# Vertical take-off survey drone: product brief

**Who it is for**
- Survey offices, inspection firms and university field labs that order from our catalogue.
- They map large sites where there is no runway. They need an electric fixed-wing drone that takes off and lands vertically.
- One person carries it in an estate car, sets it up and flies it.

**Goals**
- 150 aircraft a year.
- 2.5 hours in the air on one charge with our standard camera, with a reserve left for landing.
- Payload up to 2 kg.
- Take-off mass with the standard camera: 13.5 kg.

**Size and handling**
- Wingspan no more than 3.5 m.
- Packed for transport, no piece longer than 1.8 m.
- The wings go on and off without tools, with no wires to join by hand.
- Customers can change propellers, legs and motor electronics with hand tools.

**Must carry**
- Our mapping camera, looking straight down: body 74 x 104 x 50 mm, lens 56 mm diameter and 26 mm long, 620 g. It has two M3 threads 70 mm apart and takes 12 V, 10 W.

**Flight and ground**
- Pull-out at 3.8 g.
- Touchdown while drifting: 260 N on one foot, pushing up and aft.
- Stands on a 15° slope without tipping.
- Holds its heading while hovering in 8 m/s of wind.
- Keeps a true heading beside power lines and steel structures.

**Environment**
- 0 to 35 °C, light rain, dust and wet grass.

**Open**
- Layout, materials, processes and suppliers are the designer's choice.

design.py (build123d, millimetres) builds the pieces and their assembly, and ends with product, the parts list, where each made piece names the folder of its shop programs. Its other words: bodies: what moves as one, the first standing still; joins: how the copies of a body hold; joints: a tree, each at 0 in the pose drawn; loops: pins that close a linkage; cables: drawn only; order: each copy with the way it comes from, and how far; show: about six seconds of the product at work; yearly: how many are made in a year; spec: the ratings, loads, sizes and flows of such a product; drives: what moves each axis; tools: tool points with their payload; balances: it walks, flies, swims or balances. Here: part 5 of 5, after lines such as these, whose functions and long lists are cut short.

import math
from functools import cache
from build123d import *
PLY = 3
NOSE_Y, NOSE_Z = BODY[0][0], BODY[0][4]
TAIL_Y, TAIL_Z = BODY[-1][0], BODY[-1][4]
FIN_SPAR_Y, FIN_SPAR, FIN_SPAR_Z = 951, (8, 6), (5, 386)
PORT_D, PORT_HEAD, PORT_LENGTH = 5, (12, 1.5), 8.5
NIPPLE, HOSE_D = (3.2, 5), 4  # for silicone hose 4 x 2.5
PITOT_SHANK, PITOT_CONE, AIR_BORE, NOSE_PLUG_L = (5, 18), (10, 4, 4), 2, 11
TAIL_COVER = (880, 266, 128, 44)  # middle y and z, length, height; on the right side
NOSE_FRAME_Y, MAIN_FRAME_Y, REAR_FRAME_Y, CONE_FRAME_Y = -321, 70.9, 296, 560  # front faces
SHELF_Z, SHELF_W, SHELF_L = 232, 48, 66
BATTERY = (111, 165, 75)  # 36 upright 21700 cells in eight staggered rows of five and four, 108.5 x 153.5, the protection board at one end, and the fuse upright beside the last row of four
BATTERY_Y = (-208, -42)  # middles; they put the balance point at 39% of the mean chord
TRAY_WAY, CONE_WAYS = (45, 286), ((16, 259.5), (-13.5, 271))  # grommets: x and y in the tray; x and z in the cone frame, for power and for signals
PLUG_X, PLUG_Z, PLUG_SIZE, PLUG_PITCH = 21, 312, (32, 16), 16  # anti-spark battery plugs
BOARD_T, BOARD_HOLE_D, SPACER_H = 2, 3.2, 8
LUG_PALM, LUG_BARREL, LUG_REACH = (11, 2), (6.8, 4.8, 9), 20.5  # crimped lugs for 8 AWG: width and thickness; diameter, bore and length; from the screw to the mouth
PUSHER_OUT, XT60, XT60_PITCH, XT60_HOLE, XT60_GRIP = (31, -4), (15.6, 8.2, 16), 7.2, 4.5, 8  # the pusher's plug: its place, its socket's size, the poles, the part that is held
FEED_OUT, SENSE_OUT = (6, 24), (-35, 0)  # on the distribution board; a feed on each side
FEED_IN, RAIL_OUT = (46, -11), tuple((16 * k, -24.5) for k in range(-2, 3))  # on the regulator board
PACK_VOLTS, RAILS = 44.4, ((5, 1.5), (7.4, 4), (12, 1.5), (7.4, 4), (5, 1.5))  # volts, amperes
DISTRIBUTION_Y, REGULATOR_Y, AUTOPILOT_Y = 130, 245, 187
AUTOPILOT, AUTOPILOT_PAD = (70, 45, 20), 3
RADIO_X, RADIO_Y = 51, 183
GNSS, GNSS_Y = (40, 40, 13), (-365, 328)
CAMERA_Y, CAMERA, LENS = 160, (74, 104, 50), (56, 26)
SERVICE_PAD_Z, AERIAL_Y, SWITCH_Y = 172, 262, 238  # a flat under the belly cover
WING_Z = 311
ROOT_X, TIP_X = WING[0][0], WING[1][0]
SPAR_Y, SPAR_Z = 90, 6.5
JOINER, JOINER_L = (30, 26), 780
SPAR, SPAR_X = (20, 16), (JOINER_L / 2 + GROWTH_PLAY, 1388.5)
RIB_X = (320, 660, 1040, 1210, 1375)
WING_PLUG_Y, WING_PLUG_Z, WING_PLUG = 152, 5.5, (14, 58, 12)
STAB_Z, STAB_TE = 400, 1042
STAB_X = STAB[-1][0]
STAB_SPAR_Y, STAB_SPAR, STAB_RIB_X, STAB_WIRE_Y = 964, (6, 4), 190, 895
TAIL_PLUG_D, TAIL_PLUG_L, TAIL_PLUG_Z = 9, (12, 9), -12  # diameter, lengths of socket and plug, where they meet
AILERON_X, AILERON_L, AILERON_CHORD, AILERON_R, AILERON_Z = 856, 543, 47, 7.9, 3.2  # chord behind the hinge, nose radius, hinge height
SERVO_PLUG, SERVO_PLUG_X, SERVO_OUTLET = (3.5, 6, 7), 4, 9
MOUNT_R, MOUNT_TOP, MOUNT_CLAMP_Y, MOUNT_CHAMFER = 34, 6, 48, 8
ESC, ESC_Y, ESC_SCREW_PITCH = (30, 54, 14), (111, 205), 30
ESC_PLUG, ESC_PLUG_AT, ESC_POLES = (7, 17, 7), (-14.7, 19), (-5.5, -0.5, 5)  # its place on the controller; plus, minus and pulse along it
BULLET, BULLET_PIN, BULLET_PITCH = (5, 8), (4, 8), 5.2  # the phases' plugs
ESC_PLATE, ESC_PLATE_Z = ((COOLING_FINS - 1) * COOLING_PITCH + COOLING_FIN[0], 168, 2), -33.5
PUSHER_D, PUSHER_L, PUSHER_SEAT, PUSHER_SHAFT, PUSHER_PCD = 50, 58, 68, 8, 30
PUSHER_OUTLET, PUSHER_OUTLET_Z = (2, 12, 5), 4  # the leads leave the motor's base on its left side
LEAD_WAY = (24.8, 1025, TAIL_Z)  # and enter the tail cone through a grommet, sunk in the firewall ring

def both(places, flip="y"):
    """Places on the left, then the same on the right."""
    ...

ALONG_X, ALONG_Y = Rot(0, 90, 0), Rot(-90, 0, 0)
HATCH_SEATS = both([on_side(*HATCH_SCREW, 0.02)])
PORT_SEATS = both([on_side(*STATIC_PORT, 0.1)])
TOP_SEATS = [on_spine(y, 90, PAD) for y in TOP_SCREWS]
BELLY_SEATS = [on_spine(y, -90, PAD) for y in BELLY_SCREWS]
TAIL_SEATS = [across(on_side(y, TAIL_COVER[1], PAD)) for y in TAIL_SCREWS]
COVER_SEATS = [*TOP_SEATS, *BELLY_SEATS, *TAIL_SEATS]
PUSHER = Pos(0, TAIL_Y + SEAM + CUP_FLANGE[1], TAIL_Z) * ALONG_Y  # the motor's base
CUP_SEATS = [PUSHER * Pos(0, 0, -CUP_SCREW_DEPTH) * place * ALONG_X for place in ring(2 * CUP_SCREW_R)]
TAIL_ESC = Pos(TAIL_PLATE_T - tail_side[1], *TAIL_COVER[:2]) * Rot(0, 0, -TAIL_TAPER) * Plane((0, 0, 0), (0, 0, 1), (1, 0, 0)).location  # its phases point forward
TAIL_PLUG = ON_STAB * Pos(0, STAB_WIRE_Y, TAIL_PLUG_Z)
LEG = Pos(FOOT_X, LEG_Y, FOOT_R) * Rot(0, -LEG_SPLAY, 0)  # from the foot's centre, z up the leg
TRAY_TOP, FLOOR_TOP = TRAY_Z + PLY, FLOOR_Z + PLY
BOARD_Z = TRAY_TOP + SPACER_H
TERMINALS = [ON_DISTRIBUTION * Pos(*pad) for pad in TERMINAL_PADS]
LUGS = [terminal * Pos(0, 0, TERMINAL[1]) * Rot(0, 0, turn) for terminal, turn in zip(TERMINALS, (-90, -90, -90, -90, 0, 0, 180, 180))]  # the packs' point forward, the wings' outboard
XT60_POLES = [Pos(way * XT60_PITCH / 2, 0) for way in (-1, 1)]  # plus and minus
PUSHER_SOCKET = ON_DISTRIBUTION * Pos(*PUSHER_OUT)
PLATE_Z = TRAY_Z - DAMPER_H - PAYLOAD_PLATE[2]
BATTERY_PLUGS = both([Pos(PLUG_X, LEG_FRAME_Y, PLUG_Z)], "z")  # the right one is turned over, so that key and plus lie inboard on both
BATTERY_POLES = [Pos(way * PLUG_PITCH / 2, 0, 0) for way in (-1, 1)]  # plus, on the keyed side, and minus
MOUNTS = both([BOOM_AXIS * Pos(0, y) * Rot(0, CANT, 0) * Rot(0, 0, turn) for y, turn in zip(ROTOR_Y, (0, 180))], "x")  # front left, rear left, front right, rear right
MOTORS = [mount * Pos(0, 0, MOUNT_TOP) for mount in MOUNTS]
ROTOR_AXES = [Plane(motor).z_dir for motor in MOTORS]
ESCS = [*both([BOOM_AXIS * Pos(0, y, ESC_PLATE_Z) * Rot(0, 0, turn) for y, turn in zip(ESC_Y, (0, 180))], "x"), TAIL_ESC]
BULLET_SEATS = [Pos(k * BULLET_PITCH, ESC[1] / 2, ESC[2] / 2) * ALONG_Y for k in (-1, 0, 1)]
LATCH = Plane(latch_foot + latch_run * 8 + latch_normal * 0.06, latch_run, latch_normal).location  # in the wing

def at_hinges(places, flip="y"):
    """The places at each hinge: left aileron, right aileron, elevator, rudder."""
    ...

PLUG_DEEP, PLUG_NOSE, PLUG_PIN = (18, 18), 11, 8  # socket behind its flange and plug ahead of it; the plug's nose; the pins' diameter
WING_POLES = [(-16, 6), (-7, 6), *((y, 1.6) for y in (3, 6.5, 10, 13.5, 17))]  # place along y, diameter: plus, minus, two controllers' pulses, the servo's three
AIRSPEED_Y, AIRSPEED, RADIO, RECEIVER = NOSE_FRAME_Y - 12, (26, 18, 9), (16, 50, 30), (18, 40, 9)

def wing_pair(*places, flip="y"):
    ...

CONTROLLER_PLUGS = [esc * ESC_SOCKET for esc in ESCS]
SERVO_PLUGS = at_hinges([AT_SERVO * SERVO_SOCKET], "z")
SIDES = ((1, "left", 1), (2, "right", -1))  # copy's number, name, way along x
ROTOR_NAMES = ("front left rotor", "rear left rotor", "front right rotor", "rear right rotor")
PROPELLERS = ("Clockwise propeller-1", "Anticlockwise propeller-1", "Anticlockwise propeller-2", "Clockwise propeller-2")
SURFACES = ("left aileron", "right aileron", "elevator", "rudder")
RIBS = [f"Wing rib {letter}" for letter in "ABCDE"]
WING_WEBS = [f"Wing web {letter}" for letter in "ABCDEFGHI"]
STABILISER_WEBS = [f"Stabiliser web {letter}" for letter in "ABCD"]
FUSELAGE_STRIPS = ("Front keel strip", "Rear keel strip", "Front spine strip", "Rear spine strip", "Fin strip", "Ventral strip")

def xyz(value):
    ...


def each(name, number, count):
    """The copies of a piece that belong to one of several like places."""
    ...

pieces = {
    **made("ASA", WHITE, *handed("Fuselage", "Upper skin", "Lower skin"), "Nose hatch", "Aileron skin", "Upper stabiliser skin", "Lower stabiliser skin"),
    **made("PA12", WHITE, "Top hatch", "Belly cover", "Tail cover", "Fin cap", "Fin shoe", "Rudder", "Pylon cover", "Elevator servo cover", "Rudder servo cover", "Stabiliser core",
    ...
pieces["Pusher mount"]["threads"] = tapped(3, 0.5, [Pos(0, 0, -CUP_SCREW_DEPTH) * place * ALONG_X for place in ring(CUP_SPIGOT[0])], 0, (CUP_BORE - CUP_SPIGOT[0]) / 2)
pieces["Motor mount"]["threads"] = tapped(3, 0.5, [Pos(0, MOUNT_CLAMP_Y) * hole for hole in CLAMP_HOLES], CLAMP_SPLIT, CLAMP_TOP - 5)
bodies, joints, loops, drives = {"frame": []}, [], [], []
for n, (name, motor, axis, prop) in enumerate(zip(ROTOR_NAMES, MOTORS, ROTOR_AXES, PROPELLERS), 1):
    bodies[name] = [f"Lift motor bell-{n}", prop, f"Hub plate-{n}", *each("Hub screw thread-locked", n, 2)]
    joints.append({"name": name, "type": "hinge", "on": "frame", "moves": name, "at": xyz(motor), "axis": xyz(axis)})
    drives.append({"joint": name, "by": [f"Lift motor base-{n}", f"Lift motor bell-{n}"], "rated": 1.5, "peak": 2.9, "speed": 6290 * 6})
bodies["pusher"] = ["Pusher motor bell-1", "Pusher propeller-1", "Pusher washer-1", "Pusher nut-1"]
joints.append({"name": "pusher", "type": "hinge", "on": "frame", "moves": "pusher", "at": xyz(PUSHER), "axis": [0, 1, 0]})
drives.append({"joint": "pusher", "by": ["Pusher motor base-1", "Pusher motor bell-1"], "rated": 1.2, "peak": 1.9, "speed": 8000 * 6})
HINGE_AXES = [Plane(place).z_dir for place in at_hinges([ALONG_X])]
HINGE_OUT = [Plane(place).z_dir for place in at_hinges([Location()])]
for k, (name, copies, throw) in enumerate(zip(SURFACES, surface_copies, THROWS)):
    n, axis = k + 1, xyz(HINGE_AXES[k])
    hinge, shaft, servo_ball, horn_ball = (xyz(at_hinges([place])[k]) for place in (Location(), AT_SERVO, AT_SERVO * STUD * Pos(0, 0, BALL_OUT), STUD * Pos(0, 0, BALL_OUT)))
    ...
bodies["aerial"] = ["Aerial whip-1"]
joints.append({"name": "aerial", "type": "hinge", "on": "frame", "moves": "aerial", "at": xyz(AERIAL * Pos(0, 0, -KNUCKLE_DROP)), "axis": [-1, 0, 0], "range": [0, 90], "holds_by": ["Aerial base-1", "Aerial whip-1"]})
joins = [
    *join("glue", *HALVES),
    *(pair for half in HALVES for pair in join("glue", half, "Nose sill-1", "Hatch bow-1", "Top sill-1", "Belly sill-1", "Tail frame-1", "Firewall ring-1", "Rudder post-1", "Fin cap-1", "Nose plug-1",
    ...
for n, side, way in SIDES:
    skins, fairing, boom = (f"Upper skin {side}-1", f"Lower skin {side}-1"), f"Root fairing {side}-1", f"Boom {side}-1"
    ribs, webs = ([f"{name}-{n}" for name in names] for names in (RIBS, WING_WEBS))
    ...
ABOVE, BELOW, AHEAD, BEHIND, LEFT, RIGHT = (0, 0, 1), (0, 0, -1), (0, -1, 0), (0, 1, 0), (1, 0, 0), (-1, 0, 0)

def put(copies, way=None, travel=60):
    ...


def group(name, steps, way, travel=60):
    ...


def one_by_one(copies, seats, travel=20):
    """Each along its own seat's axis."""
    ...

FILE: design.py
def servo_steps(n, cover):
    axis, out = HINGE_AXES[n - 1], HINGE_OUT[n - 1]
    sockets, studs = each("Ball socket", n, 2), each("Ball stud", n, 2)
    nuts, ahead = each("Pushrod nut", n, 2), Plane(at_hinges([ALONG_Y])[n - 1]).z_dir
    link = [put(f"Pushrod-{n}"), put(nuts[1], ahead, 20), put(nuts[0], -ahead, 20), put([sockets[0], studs[0]], ahead, 20), put([sockets[1], studs[1]], -ahead, 20)]
    return [
        *group(f"plugged {SURFACES[n - 1]} servo", [put([f"Servo case-{n}", f"Servo output-{n}"]), put(f"Servo plug-{n}", ahead, 10)], out, 30),
        put(each("Servo screw", n, 2), out, 30),
        put(cover, out, 30),
        put(each("Servo cover screw", n, 4), out, 20),
        *group(f"{SURFACES[n - 1]} pushrod", link, -axis, 6),
        put(each("Stud nut thread-locked", n, 2), axis, 8),
    ]


def cap_steps(number, way=BELOW):
    return group(f"cap {number}", [put(f"Clamp cap-{number}"), put(f"Cap pin-{number}", way, 10)], way, 40)


def plug_steps(number):
    """A controller's plugs come in from beside it."""
    esc = Plane(ESCS[number - 1])
    return [
        {"put": [f"Controller plug-{number}"], "path": [xyz(esc.z_dir * 5.5), xyz(esc.x_dir * -40)]},
        *({"put": [plug], "path": [xyz(esc.y_dir * (BULLET_PIN[1] + 0.5)), xyz(esc.x_dir * 40)]} for plug in each("Phase plug", number, 3)),
    ]


def wing_steps(n, side, way):
    outboard, inboard, hinge = (way, 0, 0), (-way, 0, 0), HINGE_AXES[n - 1]
    up = Plane(wing_pair(LATCH)[n - 1]).z_dir
    skeleton = [
        put(f"Boom rib {side}-1"),
        put(each("Rib insert", n, 4), BELOW, 20),
        put(f"Wing spar-{n}", outboard, 125),
        put(f"Wing sleeve-{n}", inboard, 75),
        put(f"{RIBS[0]}-{n}", inboard, 160),
        put(f"Root rib {side}-1", inboard, 50),
        put([f"Incidence pin-{n}", f"Wing plug-{n}"], inboard, 50),
        put(each("Plug screw", n, 4)[2:], inboard, 20),
        put(f"Root gasket-{n}", inboard, 20),
        *(put(f"{rib}-{n}", outboard, SPAR_X[1] - x + 10) for rib, x in zip(RIBS[1:], RIB_X[1:])),
        put([f"{web}-{n}" for web in WING_WEBS], ABOVE),
    ]
    lower, upper = each("Aileron skin", n, 2)[::-way]
    aileron = [
        put(f"Aileron rod-{n}"),
        put(each("Aileron rib", n, 3), hinge, AILERON_L + 20),
        put(lower, BELOW, 20),
        put(each("Aileron strip", n, 2), ABOVE, 20),
        put(upper, ABOVE, 20),
        put(f"Aileron horn-{n}", -hinge, 20),
    ]
    controllers = [put(f"Controller plate-{n}"), put(each("Motor controller", n, 2), ABOVE, 20), put(each("Controller screw thread-locked", n, 4), BELOW, 40)]
    steps = [
        put(f"Lower skin {side}-1"),
        put([f"Wing strip {side}-1", f"Lower liner {side}-1"], ABOVE),
        *group(f"{side} spar", skeleton, ABOVE),
        put(f"Servo rib {side}-1", ABOVE),
        put(f"Aileron web-{n}", ABOVE),
        *group(f"{side} upper skin", [put(f"Upper skin {side}-1"), put(f"Upper liner {side}-1", BELOW)], ABOVE),
        *group(f"{side} aileron", aileron, hinge, AILERON_L + 30),
        put(f"Wing tip {side}-1", hinge, 30),
        *servo_steps(n, f"Aileron servo cover {side}-1"),
        put(f"Pylon {side}-1", BELOW),
        put(each("Boom saddle", n, 2), BELOW),
        put(f"Boom {side}-1", BELOW),
        put([f"Boom grommet-{n}", *each("Plate hanger", n, 2)], BELOW, 20),
        *cap_steps(2 * n - 1),
        *cap_steps(2 * n),
        put(each("Saddle screw thread-locked", n, 4), BELOW),
        put(f"Boom collar-{2 * n - 1}", AHEAD, 300),
        put(f"Boom collar-{2 * n}", BEHIND, 200),
    ]
    for m in (2 * n - 1, 2 * n):
        axis = ROTOR_AXES[m - 1]
        drive = [put(f"Motor mount-{m}"), put([f"Lift motor {part}-{m}" for part in ("base", "windings", "bell")], axis), put(each("Motor screw thread-locked", m, 4), -axis, 20)]
        steps += [*group(f"lift drive {m}", drive, axis, 30), *cap_steps(m + 4, -axis), put(each("Clamp screw thread-locked", m, 2), -axis, 30)]
    steps += [
        *group(f"{side} controllers", controllers, BELOW),
        put(each("Plate screw", n, 2), BELOW, 40),
        *plug_steps(2 * n - 1),
        *plug_steps(2 * n),
        put(f"Pylon cover-{n}", BELOW),
        put(each("Pylon screw", n, 4), BELOW),
    ]
    latch = [
        put(f"Catch plate-{n}", up, 20),
        put(each("Latch screw", n, 4)[2:], up, 20),
        {"put": [f"Latch {part}-{n}" for part in ("base", "lever", "trunnion", "bail", "safety catch")], "path": [xyz(Plane(wing_pair(LATCH)[n - 1]).x_dir * 2.5), xyz(up * 30)]},
        put(each("Latch screw", n, 4)[:2], up, 20),
    ]
    return [*group(f"{side} wing", steps, outboard, JOINER_L / 2 - ROOT_X + 20), *latch]


def sill_steps(name, number, seats):
    return group(name.lower(), [put(f"{name}-1"), *one_by_one(each("Sill insert", number, 2), seats)], LEFT, 220)


def lug_step(number):
    """In by the top hatch, then along its own length to its terminal."""
    lug = Plane(LUGS[number - 1])
    inboard = Vector(-lug.origin.X / 4, 0, 0)
    return {"put": [f"Cable lug-{number}"], "path": [[0, 0, 11], xyz(lug.x_dir * -17 + inboard), [0, 0, 70]]}


def board_steps(name, number, *fitted):
    steps = [put(f"{name}-1"), *fitted, put(each("Board standoff", number, 4), BELOW, 20), put(each("Board nut thread-locked", number, 4), ABOVE, 20)]
    return [*group(name.lower(), steps, ABOVE), put(each("Board screw with nylon patch", number, 4), BELOW, 20)]


leg_bolts = each("Leg bolt thread-locked", 1, 4)
inner_frame = [
    put("Battery floor-1"),
    put(each("Battery keel", 1, 2), BELOW, 20),
    put("Front leg frame-1", BEHIND, 170),
    put(each("Leg socket", 1, 2), BEHIND, 30),
    put("Leg frame-1", BEHIND, 140),
    *group("nut bridge", [put("Nut bridge-1"), put(each("Leg nut", 1, 4), AHEAD, 5)], BELOW, 60),
    put("Leg bridge-1", BEHIND, 10),
    put(leg_bolts[1::2], BEHIND, 50),
    put(each("Battery socket", 1, 2), AHEAD, 30),
    put(each("Battery stop", 1, 2), ABOVE, 20),
    put("Nose frame-1", AHEAD, 20),
    put("Nose shelf-1", AHEAD, 20),
    put("Main frame-1", BEHIND, 20),
    put("Avionics tray-1", BEHIND, 20),
    put("Rear frame-1", BEHIND, 70),
    put("Longeron-1", LEFT, 40),
    put("Longeron-2", RIGHT, 40),
    put(each("Tray grommet", 1, 2), ABOVE, 20),
    put(each("Damper", 1, 4), BELOW, 20),
    put(each("Damper nut", 1, 4), ABOVE, 20),
    *board_steps("Distribution board", 1, put("Pusher socket-1", ABOVE, 10), put(each("Power terminal", 1, len(TERMINALS)), ABOVE, 10)),
    *board_steps("Regulator board", 2),
    put(["Autopilot pad-1", "Data radio-1", "Control receiver-1", "Airspeed sensor-1", *each("Satellite receiver", 1, 2)], ABOVE),
    put("Autopilot-1", ABOVE),
]
stabiliser_steps = [
    put("Lower stabiliser skin-1"),
    put("Stabiliser strip-1", ABOVE, 30),
    *group("stabiliser spar", [put("Stabiliser core-1"), put("Tail plug-1", BELOW, 20), put("Stabiliser spar-1", LEFT, 400), put("Stabiliser rib-1", LEFT, 170), put("Stabiliser rib-2", RIGHT, 170)], ABOVE, 30),
    put([*(f"{web}-1" for web in STABILISER_WEBS), *each("Elevator web", 1, 2)], ABOVE, 30),
    put("Upper stabiliser skin-1", ABOVE, 30),
    put("Elevator rod-1", LEFT, 2 * STAB_X + 20),
    put("Elevator left-1", LEFT, STAB_X),
    put("Elevator right-1", RIGHT, STAB_X),
    put(each("Elevator pin", 1, 2), BELOW, 20),
    put("Stabiliser tip left-1", LEFT, 20),
    put("Stabiliser tip right-1", RIGHT, 20),
    *servo_steps(3, "Elevator servo cover-1"),
    put("Tail socket-1", BELOW, 20),
]
inward = Plane(TAIL_ESC).z_dir

tail_cover = [
    put("Tail cover-1"),
    put("Tail plate-1", -inward, 20),
    put(each("Tail plate screw", 1, 2), -inward, 20),
    put("Motor controller-5", inward, 30),
    put(each("Controller screw thread-locked", 5, 2), -inward, 20),
    put("Controller plug-5", inward, 20),
    *(put(plug, Plane(TAIL_ESC).y_dir, 10) for plug in each("Phase plug", 5, 3)),
]
cruise_drive = [put("Pusher mount-1"), put([f"Pusher motor {part}-1" for part in ("base", "windings", "bell")], BEHIND, 20), put(each("Motor screw thread-locked", 5, 4), AHEAD, 30)]
belly_cover = [put("Belly cover-1"), put("Safety switch-1", BELOW, 30), put(["Aerial base-1", "Aerial whip-1"], BELOW, 20), put(["Aerial nut-1", "Switch nut-1"], ABOVE, 30)]
leg_axes = [Plane(place).z_dir for place in both([LEG])]

order = [
    put("Fuselage right-1"),
    put([f"{strip}-1" for strip in FUSELAGE_STRIPS], LEFT, 220),
    *group("inner frame", inner_frame, LEFT, 220),
    put(["Nose plug-1", "Hatch bow-1", "Rudder post-1", "Firewall ring-1"], LEFT, 220),
    *group("cone frame", [put("Cone frame-1"), put(each("Cone grommet", 1, 2), AHEAD, 20)], LEFT, 220),
    *sill_steps("Nose sill", 1, HATCH_SEATS),
    *sill_steps("Top sill", 2, TOP_SEATS),
    *sill_steps("Belly sill", 3, BELLY_SEATS),
    *sill_steps("Tail frame", 4, TAIL_SEATS),
    put("Fuselage left-1", LEFT, 120),
    put("Fin spar-1", ABOVE, 400),
    *group("fin cap", [put("Fin cap-1"), put(each("Fin insert", 1, 2), ABOVE, 20)], ABOVE, 30),
    *group("rudder", [put("Rudder-1"), put("Rudder rod-1", ABOVE, 240)], BELOW, 240),
    put("Fin shoe-1", BELOW, 30),
    put("Shoe screw-1", BELOW, 20),
    *servo_steps(4, "Rudder servo cover-1"),
    put("Pitot nose-1", AHEAD, 20),
    *one_by_one(each("Static port", 1, 2), PORT_SEATS),
    put(["Centre sleeve-1", "Rear sleeve-1"], LEFT, 2 * ROOT_X),
    *(step for n, side, way in SIDES for step in (
        put(f"Root fairing {side}-1", (way, 0, 0), 150),
        put([f"Wing socket-{n}", *each("Socket bush", n, 2)], (way, 0, 0), 20),
        put(each("Plug screw", n, 4)[:2], (way, 0, 0), 20),
        put(f"Leg-{n}", -leg_axes[n - 1], 60),
        put(f"Foot-{n}", -leg_axes[n - 1], 20),
    )),
    put(leg_bolts[::2], BEHIND, 50),
    *(lug_step(number) for number in range(1, len(LUGS) + 1)),
    put(each("Terminal screw", 1, len(LUGS)), ABOVE, 70),
    {"put": ["Pusher plug-1"], "path": [[0, 0, 10], [-15, 0, 0], [0, 0, 60]]},
    put("Tail grommet-1", LEFT, 20),
    *group("cruise drive", cruise_drive, BEHIND, 30),
    *one_by_one(each("Mount screw with nylon patch", 1, 4), CUP_SEATS, 10),
    *group("tail cover", tail_cover, RIGHT, 40),
    *group("payload", [put("Payload plate-1"), put("Camera-1", BELOW, 20), put(each("Camera screw with nylon patch", 1, 2), ABOVE, 20)], BELOW, 120),
    put(each("Damper screw with nylon patch", 1, 4), BELOW, 110),
    *group("belly cover", belly_cover, BELOW),
    put("Top gasket-1", ABOVE, 100),
    put("Top hatch-1", ABOVE, 30),
    *one_by_one(each("Cover screw with nylon patch", 1, 6), COVER_SEATS),
    *group("stabiliser", stabiliser_steps, ABOVE, 40),
    put(each("Stabiliser screw with nylon patch", 1, 2), ABOVE, 40),
    put("Wing joiner-1", LEFT, JOINER_L / 2 + ROOT_X + 20),
    *(step for side in SIDES for step in wing_steps(*side)),
    {"put": ["Battery-2"], "path": [[0, -125, 0], [0, 0, 160]]},
    put("Battery-1", ABOVE, 160),
    {"put": each("Battery strap", 1, 2), "in_place": "threaded"},
    *(put(copies, axis, 30) for n, (prop, axis) in enumerate(zip(PROPELLERS, ROTOR_AXES), 1) for copies in (prop, f"Hub plate-{n}", each("Hub screw thread-locked", n, 2))),
    put("Pusher propeller-1", BEHIND, 40),
    put("Pusher washer-1", BEHIND, 20),
    put("Pusher nut-1", BEHIND, 20),
    {"put": each("Battery plug", 1, 2), "path": [[0, -40, 0], [0, 0, 70]]},  # only now, so that no motor can start under a hand that fits a propeller
    {"group": "nose hatch", "steps": [put("Nose hatch-1"), put("Nose gasket-1", BELOW, 100), put("Hatch tongue-1", BELOW, 20)]},
    {"put": ["@nose hatch"], "path": [[0, -12, 0], [0, 0, 100]]},
    *one_by_one(each("Hatch screw", 1, 2), HATCH_SEATS),
]

# ---------------------------------------------------------------- electrics
RED, DARK, GREY, HOSE = "red rubber", "black rubber", "grey rubber", "clear"
BOARD_TOP, BATTERY_TOP, AUTOPILOT_TOP = BOARD_Z + BOARD_T, FLOOR_TOP + BATTERY[2], TRAY_TOP + AUTOPILOT_PAD + AUTOPILOT[2]
AWG8, AWG12, AWG14, AWG22, SIGNAL, BUS = 5.5, 4.2, 3.2, 1.4, 2, 3


def cable(d, finish, *corners):
    """A lead through these corners, each rounded with a little over three diameters."""
    corners = [Vector(xyz(c)) for c in corners]
    ways = [(b - a).normalized() for a, b in zip(corners, corners[1:])]
    points = [(corners[0], ways[0])]
    for corner, before, after in zip(corners[1:], ways, ways[1:]):
        reach = max(3.2 * d * math.tan(math.radians(before.get_angle(after)) / 2), d)
        points += [(corner - before * reach, before), (corner + after * reach, after)]
    points = [points[0], *(b for a, b in zip(points, points[1:]) if (b[0] - a[0]).length > 0.5), (corners[-1], ways[-1])]
    return {"d": d, "finish": finish, "through": [["frame", xyz(point), xyz(way)] for point, way in points]}


def pair_of(d, finish, *corners):
    """The same lead on the left and on the right."""
    return [cable(d, finish, *((way * x, y, z) for x, y, z in corners)) for way in (1, -1)]


def ribbon(beside, *corners):
    """Ground, plus and pulse, side by side; beside is square to the first run."""
    corners, beside = [Vector(xyz(c)) for c in corners], Vector(beside) * AWG22
    ways = [(b - a).normalized() for a, b in zip(corners, corners[1:])]
    steps = [beside]
    for before, after in zip(ways, ways[1:]):
        steps.append(beside - before * (beside.dot(before + after) / before.dot(before + after)))
        beside = steps[-1] - after * steps[-1].dot(after)
    return [cable(AWG22, finish, *(corner + step * k for corner, step in zip(corners, [*steps, beside]))) for k, finish in zip((-1, 0, 1), (DARK, RED, GREY))]


def servo_lead(number, ahead, *corners):
    """From a servo's plug straight out of its bay, and on."""
    plug = SERVO_PLUGS[number - 1] * Pos(0, SERVO_PLUG[1], 0)
    return ribbon(Plane(plug).z_dir, plug, plug * Pos(0, ahead, 0), *corners)


def on_distribution(pad, z=BOARD_TOP, way=1):
    return (way * pad[0], DISTRIBUTION_Y + pad[1], z)


def on_regulator(pad, z=BOARD_TOP, way=1):
    return (way * pad[0], REGULATOR_Y + pad[1], z)


def hop(d, finish, start, end, z, *between):
    """Up from one unit, along at a height, and down onto another."""
    return cable(d, finish, start, (*start[:2], z), *((*point, z) for point in between), (*end[:2], z), end)


def in_wing(way, *corners):
    return [(way * x, y, WING_Z + z) for x, y, z in corners]


def from_lug(number, out=0.0):
    """On the axis of a lug's barrel, this far from its mouth."""
    return LUGS[number - 1] * Pos(LUG_REACH + out, 0, LUG_BARREL[0] / 2)


def battery_leads(number, pole, finish):
    """From a pack's inner end to its plug, and from the socket's same pole to its lug on the distribution board."""
    way, contact, lug = (1, -1)[number - 1], BATTERY_PLUGS[number - 1] * BATTERY_POLES[pole], 2 * number - 1 + pole
    x, y = contact.position.X, BATTERY_Y[number - 1] + way * (BATTERY[1] / 2 - 10)
    return [
        cable(AWG8, finish, (x, y, BATTERY_TOP), (x, y, PLUG_Z), contact * Pos(0, -2 - PLUG_DEEP[1], 0)),
        cable(AWG8, finish, contact * Pos(0, PLUG_DEEP[0], 0), (x, 10, PLUG_Z), from_lug(lug, 16), from_lug(lug)),
    ]


def root_lead(d, finish, pole, *corners):
    """From the tray up to the wing's height, and out through the fairing to a pole of the wing's socket."""
    x, y, _ = xyz(corners[-1])
    return pair_of(d, finish, *map(xyz, corners), *in_wing(1, *((*point, WING_PLUG_Z) for point in ((x + d, y), (105, y), (135, pole), (ROOT_X - WING_PLUG[0], pole)))))


def controller_pole(number, pole, lift=0.0, out=0.0):
    """On the back of a controller's plug: plus, minus or pulse."""
    return CONTROLLER_PLUGS[number - 1] * Pos(-out, ESC_POLES[pole], ESC_PLUG[2] + lift)


def boom_lead(end, pole, y, *corners):
    """From the wing's plug through the ribs, and down beside the boom to a controller's plug; on both sides."""
    leads = []
    for n, _, way in SIDES:
        plug = controller_pole(2 * n - 1 + end, pole, out=1.6).position
        run = in_wing(way, (ROOT_X + WING_PLUG[0], y, WING_PLUG_Z), (198, y, WING_PLUG_Z), *corners, (428, plug.Y, 7.5), (abs(plug.X), plug.Y, 7.5))
        leads.append(cable((AWG12, AWG12, SIGNAL)[pole], (RED, DARK, GREY)[pole], *run, plug))
    return leads


def phase_lead(number, k):
    """From a lift controller's plug up into the boom, and along it to the motor."""
    esc, mount, start, inside = ESCS[number - 1], MOUNTS[number - 1], ESC[1] / 2 + BULLET[1], -5
    x, turn = k * (AWG14 + 0.2), start + 3.22 * AWG14
    return cable(AWG14, DARK, *(esc * Pos(k * BULLET_PITCH, y, ESC[2] / 2) for y in (start, turn)), esc * Pos(x, turn, inside - ESC_PLATE_Z), *(mount * Pos(x, 25, z) for z in (inside, MOUNT_TOP)))


def pusher_phase(k):
    """Forward from the controller, round and aft: the loop lets the tail cover come out. Then out through the grommet, and round the mount's flange to the motor's side."""
    start, z, outside = TAIL_ESC * BULLET_SEATS[k + 1] * Pos(0, 0, BULLET[1]), TAIL_COVER[1] + k * BULLET_PITCH, TAIL_Z + k * (AWG14 + 0.2)
    turn, (x, y, _) = (start * Pos(0, 0, 14)).position, xyz(PUSHER * Pos((PUSHER_D - 2 + PUSHER_OUTLET[0]) / 2, 0, PUSHER_OUTLET_Z))
    loop = ((13, LEAD_WAY[1] - 25), (13, LEAD_WAY[1]), (x + 10.5, LEAD_WAY[1]), (x + 10.5, y), (x, y))
    return cable(AWG14, DARK, start, turn, (16, turn.Y, z), (16, FIN_SPAR_Y + 10, z), *((*point, outside) for point in loop))


def pusher_lead(pole, finish):
    """From its plug low along the left side, far from the satellite receiver, with slack for the tail cover. The pair is twisted; drawn side by side"""
    (x, y, top), step = xyz(PUSHER_SOCKET * XT60_POLES[pole] * Pos(0, 0, XT60[2] + XT60_GRIP)), pole * (AWG12 + 0.3)
    cone, turn = CONE_WAYS[0], controller_pole(5, pole, 18.5 - step)
    return cable(AWG12, finish, (x, y, top), (x, y, top + 18.5 - step), (69 - step, y, top + 18.5 - step), (69 - step, y, 240 - step), (62, 225, 240 - step), (17, 285, 214 - step), (17, 380, 214 - step),
                 *((cone[0], y, cone[1] + 2.3 - step) for y in (520, 590)), (-14, 640, 240 - step), (22, 700, 262 - step), (turn.position.X, 780, 256 - step), turn, controller_pole(5, pole))


def through_tray(side, out, above, below):
    """Past the regulator board, and straight down through one of the tray's grommets, a little out from its middle."""
    return [(side * 55, TRAY_WAY[1] - 12, above), *((side * (TRAY_WAY[0] + out), TRAY_WAY[1], z) for z in (above, below))]


def from_autopilot(y, z, x):
    """Out of the autopilot's right side."""
    return [(-AUTOPILOT[0] / 2, AUTOPILOT_Y + y, z), (x, AUTOPILOT_Y + y, z)]


def tail_run(k):
    """Along the right of the tail cone, under the tray, and up to the autopilot; the three runs lie one above the other."""
    y, z, cone = 6 * k, 243 + 4.5 * k, CONE_WAYS[1]
    return [*((cone[0], at, cone[1] + 4.5 * k) for at in (600, 520)), (-30, 380, z), (-30, 275, z), (-67, 225, z), (-67, AUTOPILOT_Y + 5 + y, z), *from_autopilot(5 + y, 284, -67)[::-1]]


def nose_run(y, z):
    """From the autopilot forward, under the wing's leads and along the right side of the batteries."""
    return [*from_autopilot(y, z, -56), (-56, 62, z), (-77, 10, z - 11), (-77, -95, z - 11), (-61, -280, z - 16), (-54, NOSE_FRAME_Y + 2, z - 16)]


AUTOPILOT_FRONT, AUTOPILOT_BACK = AUTOPILOT_Y - AUTOPILOT[1] / 2, AUTOPILOT_Y + AUTOPILOT[1] / 2
RADIO_TOP, CAMERA_BACK = TRAY_TOP + RADIO[2], CAMERA_Y + CAMERA[1] / 2
PLUS_Y, MINUS_Y, *SIGNAL_Y = (WING_PLUG_Y + y for y, _ in WING_POLES)
SHARE = AWG12 / 2 + 0.2  # two leads share each power pole of the wing's plug

# Rails: 44.4 V from two packs in parallel, 135 A each, through the 150 A anti-spark plugs (plus on the keyed side of both) and the distribution board's shunts: 256 A with all motors at full throttle.
#        The 8 AWG leads of packs and wings are soldered to their sockets and crimped on the bench; their lugs are bolted to 160 A terminals. Nothing is soldered in the fuselage.
#        Two feeds, each with its own fuse in a holder, choke, plug and diode, reach the regulator board, where each converter has a fuse of its own:
#        5 V 1.5 A twice (autopilot), 7.4 V 4 A twice (by the autopilot's two servo rails: left aileron and elevator, right aileron and rudder), 12 V 1.5 A (camera, data radio).
# Lift motors, 13 A in the hover, 54 A at full throttle: a 60 A controller each in the pylons; 8 AWG to the 140 A root plugs, 12 AWG to each controller's plug, three phases in the boom.
# Pusher motor, 8 A in the cruise, 40 A at full throttle: a 60 A controller on the tail cover's plate; 12 AWG from a 60 A plug along the left of the tail cone, three phases out through a grommet to the motor.
# Controllers and servos, 2 A at stall: the autopilot's pulse outputs, by the root plugs' signal poles and by leads along the right of the tail cone.
# Current and voltage sensing, satellite receivers, airspeed sensor, radios and camera trigger: a port of the autopilot each; it feeds 5 V to the receivers and the airspeed sensor.
# The heading comes from the line between the two satellite receivers; their compasses only stand by.
# Stop: the safety switch and the radio's kill signal cut all five controllers' pulses; the battery plugs isolate everything. Each pack's protection opens on a short circuit, and behind it stands the pack's 150 A fuse.
cables = [
    *(lead for number in (1, 2) for pole, finish in enumerate((RED, DARK)) for lead in battery_leads(number, pole, finish)),
    *root_lead(AWG8, RED, PLUS_Y, from_lug(5), from_lug(5, 15)),
    *root_lead(AWG8, DARK, MINUS_Y, from_lug(6), from_lug(6, 15)),
    *root_lead(4, GREY, SIGNAL_Y[2], (17, AUTOPILOT_FRONT + 4, AUTOPILOT_TOP)),
    *boom_lead(0, 0, PLUS_Y - SHARE, (300, 130, 5.5), (345, 130, 5.5)),
    *boom_lead(1, 0, PLUS_Y + SHARE, (235, PLUS_Y + SHARE, 0), (300, 159.5, 0), (350, 159.5, 4.7)),
    *boom_lead(0, 1, MINUS_Y - SHARE, (240, MINUS_Y - SHARE, 5.5), (300, 135, 5.5), (345, 135, 5.5)),
    *boom_lead(1, 1, MINUS_Y + SHARE, (240, MINUS_Y + SHARE, 5.5), (300, 154.5, 5.5), (351, 154.5, 4.7)),
    *boom_lead(0, 2, SIGNAL_Y[0], (220, SIGNAL_Y[0], 12), (290, 139.5, 12), (345, 139.5, 12)),
    *boom_lead(1, 2, SIGNAL_Y[1], (235, SIGNAL_Y[1], 10), (300, 150, 10), (352, 150, 4.7)),
    *(phase_lead(number, k) for number in range(1, 5) for k in (-1, 0, 1)),
    *(pusher_lead(pole, finish) for pole, finish in enumerate((RED, DARK))),
    *(pusher_phase(k) for k in (-1, 0, 1)),
    cable(SIGNAL, GREY, controller_pole(5, 2), controller_pole(5, 2, 7), (-3, 780, 258), (-24, 720, 275), (10, 660, 282), *tail_run(0)),
    # each servo's lead has slack, so that the servo can be lifted out and unplugged; so has the fin's, for the stabiliser's plug
    *(lead for n, _, way in SIDES for lead in servo_lead(n, 9, *in_wing(way, (815, 112.5, AILERON_Z), (795, 142, 4), (770, 114, 4), (745, 142, 4), (720, 114, 4), (690, 128, 5), (600, 128, 5), (520, 140, 4.5), (428, 140, 4.5),
                                                                       (345, 144.5, 14), (300, 144.5, 14.5), (225, SIGNAL_Y[3], 14), (198, SIGNAL_Y[3], WING_PLUG_Z), (ROOT_X + WING_PLUG[0], SIGNAL_Y[3], WING_PLUG_Z)))),
    *servo_lead(3, 11, (80, 899, STAB_Z), (80, 887, STAB_Z), (32, 887, STAB_Z + 2), (20, STAB_WIRE_Y, STAB_Z + 3.2), (0, STAB_WIRE_Y, STAB_Z + 3.2), TAIL_PLUG * Pos(0, 0, TAIL_PLUG_L[1])),
    *ribbon(LEFT, TAIL_PLUG * Pos(0, 0, -TAIL_PLUG_L[0]), (0, STAB_WIRE_Y, 360), (0, 845, 345), (0, 930, 325), (0, 880, 282), (0, 780, 288), (-13.5, 680, 288), *tail_run(1)),
    *servo_lead(4, 35, (0, 880, 190), (0, 790, 180), (0, 780, 232), (-13.5, 700, 262), *tail_run(-1)),
    *(hop(4, DARK, on_distribution(FEED_OUT, way=way), on_regulator(FEED_IN, way=way), 303.5, (way * FEED_OUT[0], 215)) for way in (1, -1)),
    hop(BUS, GREY, on_distribution(SENSE_OUT), (-29, AUTOPILOT_FRONT + 14, AUTOPILOT_TOP), 299, (-37, 158)),
    *(hop(BUS, RED, on_regulator(pad), (0.9 * pad[0], AUTOPILOT_BACK - 10, AUTOPILOT_TOP), 299) for pad in (*RAIL_OUT[:2], *RAIL_OUT[3:])),
    cable(BUS, RED, on_regulator(RAIL_OUT[2]), on_regulator(RAIL_OUT[2], 291), (14, 229, 291), (RADIO_X, 227, 291), (RADIO_X, RADIO_Y + RADIO[1] / 2, 291)),
    cable(BUS, RED, on_regulator(RAIL_OUT[2]), on_regulator(RAIL_OUT[2], 295), *through_tray(1, -1.5, 295, 232)[1:], (22, TRAY_WAY[1], 232), (22, CAMERA_BACK, 232)),
    cable(SIGNAL, GREY, *from_autopilot(17, 279, -55), *through_tray(-1, 1.5, 279, 230), (-22, TRAY_WAY[1], 230), (-22, CAMERA_BACK, 230)),
    # switch and aerial have a loop each, so that the belly cover can be lowered
    cable(SIGNAL, GREY, *from_autopilot(17, 284, -55), *through_tray(-1, -1.5, 284, 236), (-14, 280, 234), (-14, 262, 200), (0, SWITCH_Y, 210), (0, SWITCH_Y, SERVICE_PAD_Z + 14)),
    cable(SIGNAL, DARK, (55, RADIO_Y + RADIO[1] / 2, 279), *through_tray(1, 2, 279, 222), (25, 290, 222), (0, 280, 225), (0, AERIAL_Y, 205), (0, AERIAL_Y, SERVICE_PAD_Z + 8)),
    hop(SIGNAL, GREY, (28, RADIO_Y - 5, AUTOPILOT_TOP), (RADIO_X, RADIO_Y - 5, RADIO_TOP), 302.5),
    cable(SIGNAL, GREY, *from_autopilot(-7, 283, -RADIO_X), (-RADIO_X, AUTOPILOT_Y - 7, TRAY_TOP + RECEIVER[2])),
    cable(BUS, GREY, (7, AUTOPILOT_BACK - 5, AUTOPILOT_TOP), (7, AUTOPILOT_BACK - 5, 299), (7, 268, 299), (7, 290, 275), (7, GNSS_Y[1] - GNSS[1] / 2, 275)),
    cable(BUS, GREY, *nose_run(-17, 280), (-35, GNSS_Y[0] + 5, 243), (-GNSS[0] / 2, GNSS_Y[0] + 5, 243)),
    cable(SIGNAL, GREY, *nose_run(-13, 276), (-44, AIRSPEED_Y + 3, 259), (-9, AIRSPEED_Y, 259), (-9, AIRSPEED_Y, SHELF_Z + PLY + AIRSPEED[2])),
    # pitot and static hoses, pushed over their nipples; they are drawn solid
    cable(HOSE_D, HOSE, (0, NOSE_Y + PITOT_SHANK[1], NOSE_Z), (0, GNSS_Y[0] - 25, NOSE_Z), (0, AIRSPEED_Y, NOSE_Z + 3), (0, AIRSPEED_Y, SHELF_Z + PLY + AIRSPEED[2])),
    *pair_of(HOSE_D, HOSE, xyz(PORT_SEATS[0] * Pos(0, 0, 4 - PORT_LENGTH)), xyz(PORT_SEATS[0] * Pos(0, 0, -PORT_LENGTH - 13)), (48, AIRSPEED_Y, 248), (27, AIRSPEED_Y, 240), (AIRSPEED[0] / 2, AIRSPEED_Y, 240)),
]


def spin(turns):
    return {name: sense * 360 * turns for name, sense in zip(ROTOR_NAMES, (-1, 1, 1, -1))}


def steer(roll, pitch, yaw):
    return {f"{name} servo": angle for name, angle in zip(SURFACES, (roll, roll, pitch, yaw))}


product = {
    "name": "VTOL fixed-wing survey drone",
    "yearly": 150,
    "pieces": pieces,
    "bodies": bodies,
    "joins": joins,
    "joints": joints,
    "loops": loops,
    "drives": drives,
    "balances": True,
    "tools": [{"on": "Payload plate-1", "at": [0, CAMERA_Y, PLATE_Z], "payload_kg": 2}],
    "cables": cables,
    "order": order,
    "show": [
        {"move": {"aerial": 90, **steer(20, 25, 25)}, "seconds": 0.8},  # the check before flight
        {"move": steer(-20, -25, -25), "seconds": 0.8},
        {"move": {**spin(4), **steer(0, 0, 0)}, "seconds": 1.6, "steady": True},  # hover
        {"move": {**spin(7), "pusher": -1440, **steer(0, -8, 0)}, "seconds": 1.4, "steady": True},  # transition
        {"move": {"pusher": -3240, **steer(12, 0, 10)}, "seconds": 1.4, "steady": True},  # a survey turn, rotors parked
    ],
    "spec": {
        "size": [3000, None, None],
        "grams": 13500,
        "volts": PACK_VOLTS,
        "watts": 410,
        "run_hours": 2.5,
        "loads": [  # full thrust; payload, outer wing and tail in a pull-out at 3.8 g; a touchdown with drift
            *({"on": f"Motor mount-{n}", "newtons": 90, "way": xyz(axis), "at": xyz(motor)} for n, (motor, axis) in enumerate(zip(MOTORS[:2], ROTOR_AXES), 1)),
            {"on": "Pusher mount-1", "newtons": 45, "way": AHEAD, "at": xyz(PUSHER)},
            {"on": "Payload plate-1", "newtons": 75, "way": BELOW, "at": [0, CAMERA_Y, PLATE_Z]},
            {"on": "Wing spar-1", "newtons": 170, "way": ABOVE, "at": [900, SPAR_Y, WING_Z + SPAR_Z]},
            {"on": "Stabiliser spar-1", "newtons": 85, "way": BELOW, "at": [0, STAB_SPAR_Y, STAB_Z]},
            {"on": "Stabiliser rib-2", "newtons": 35, "way": BELOW, "at": [-STAB_RIB_X, STAB_SPAR_Y, STAB_Z]},  # one half's bending moment, 6.6 N m
            {"on": "Leg-1", "newtons": 260, "way": [0, 0.57, 0.82], "at": xyz(LEG)},
        ],
    },
}
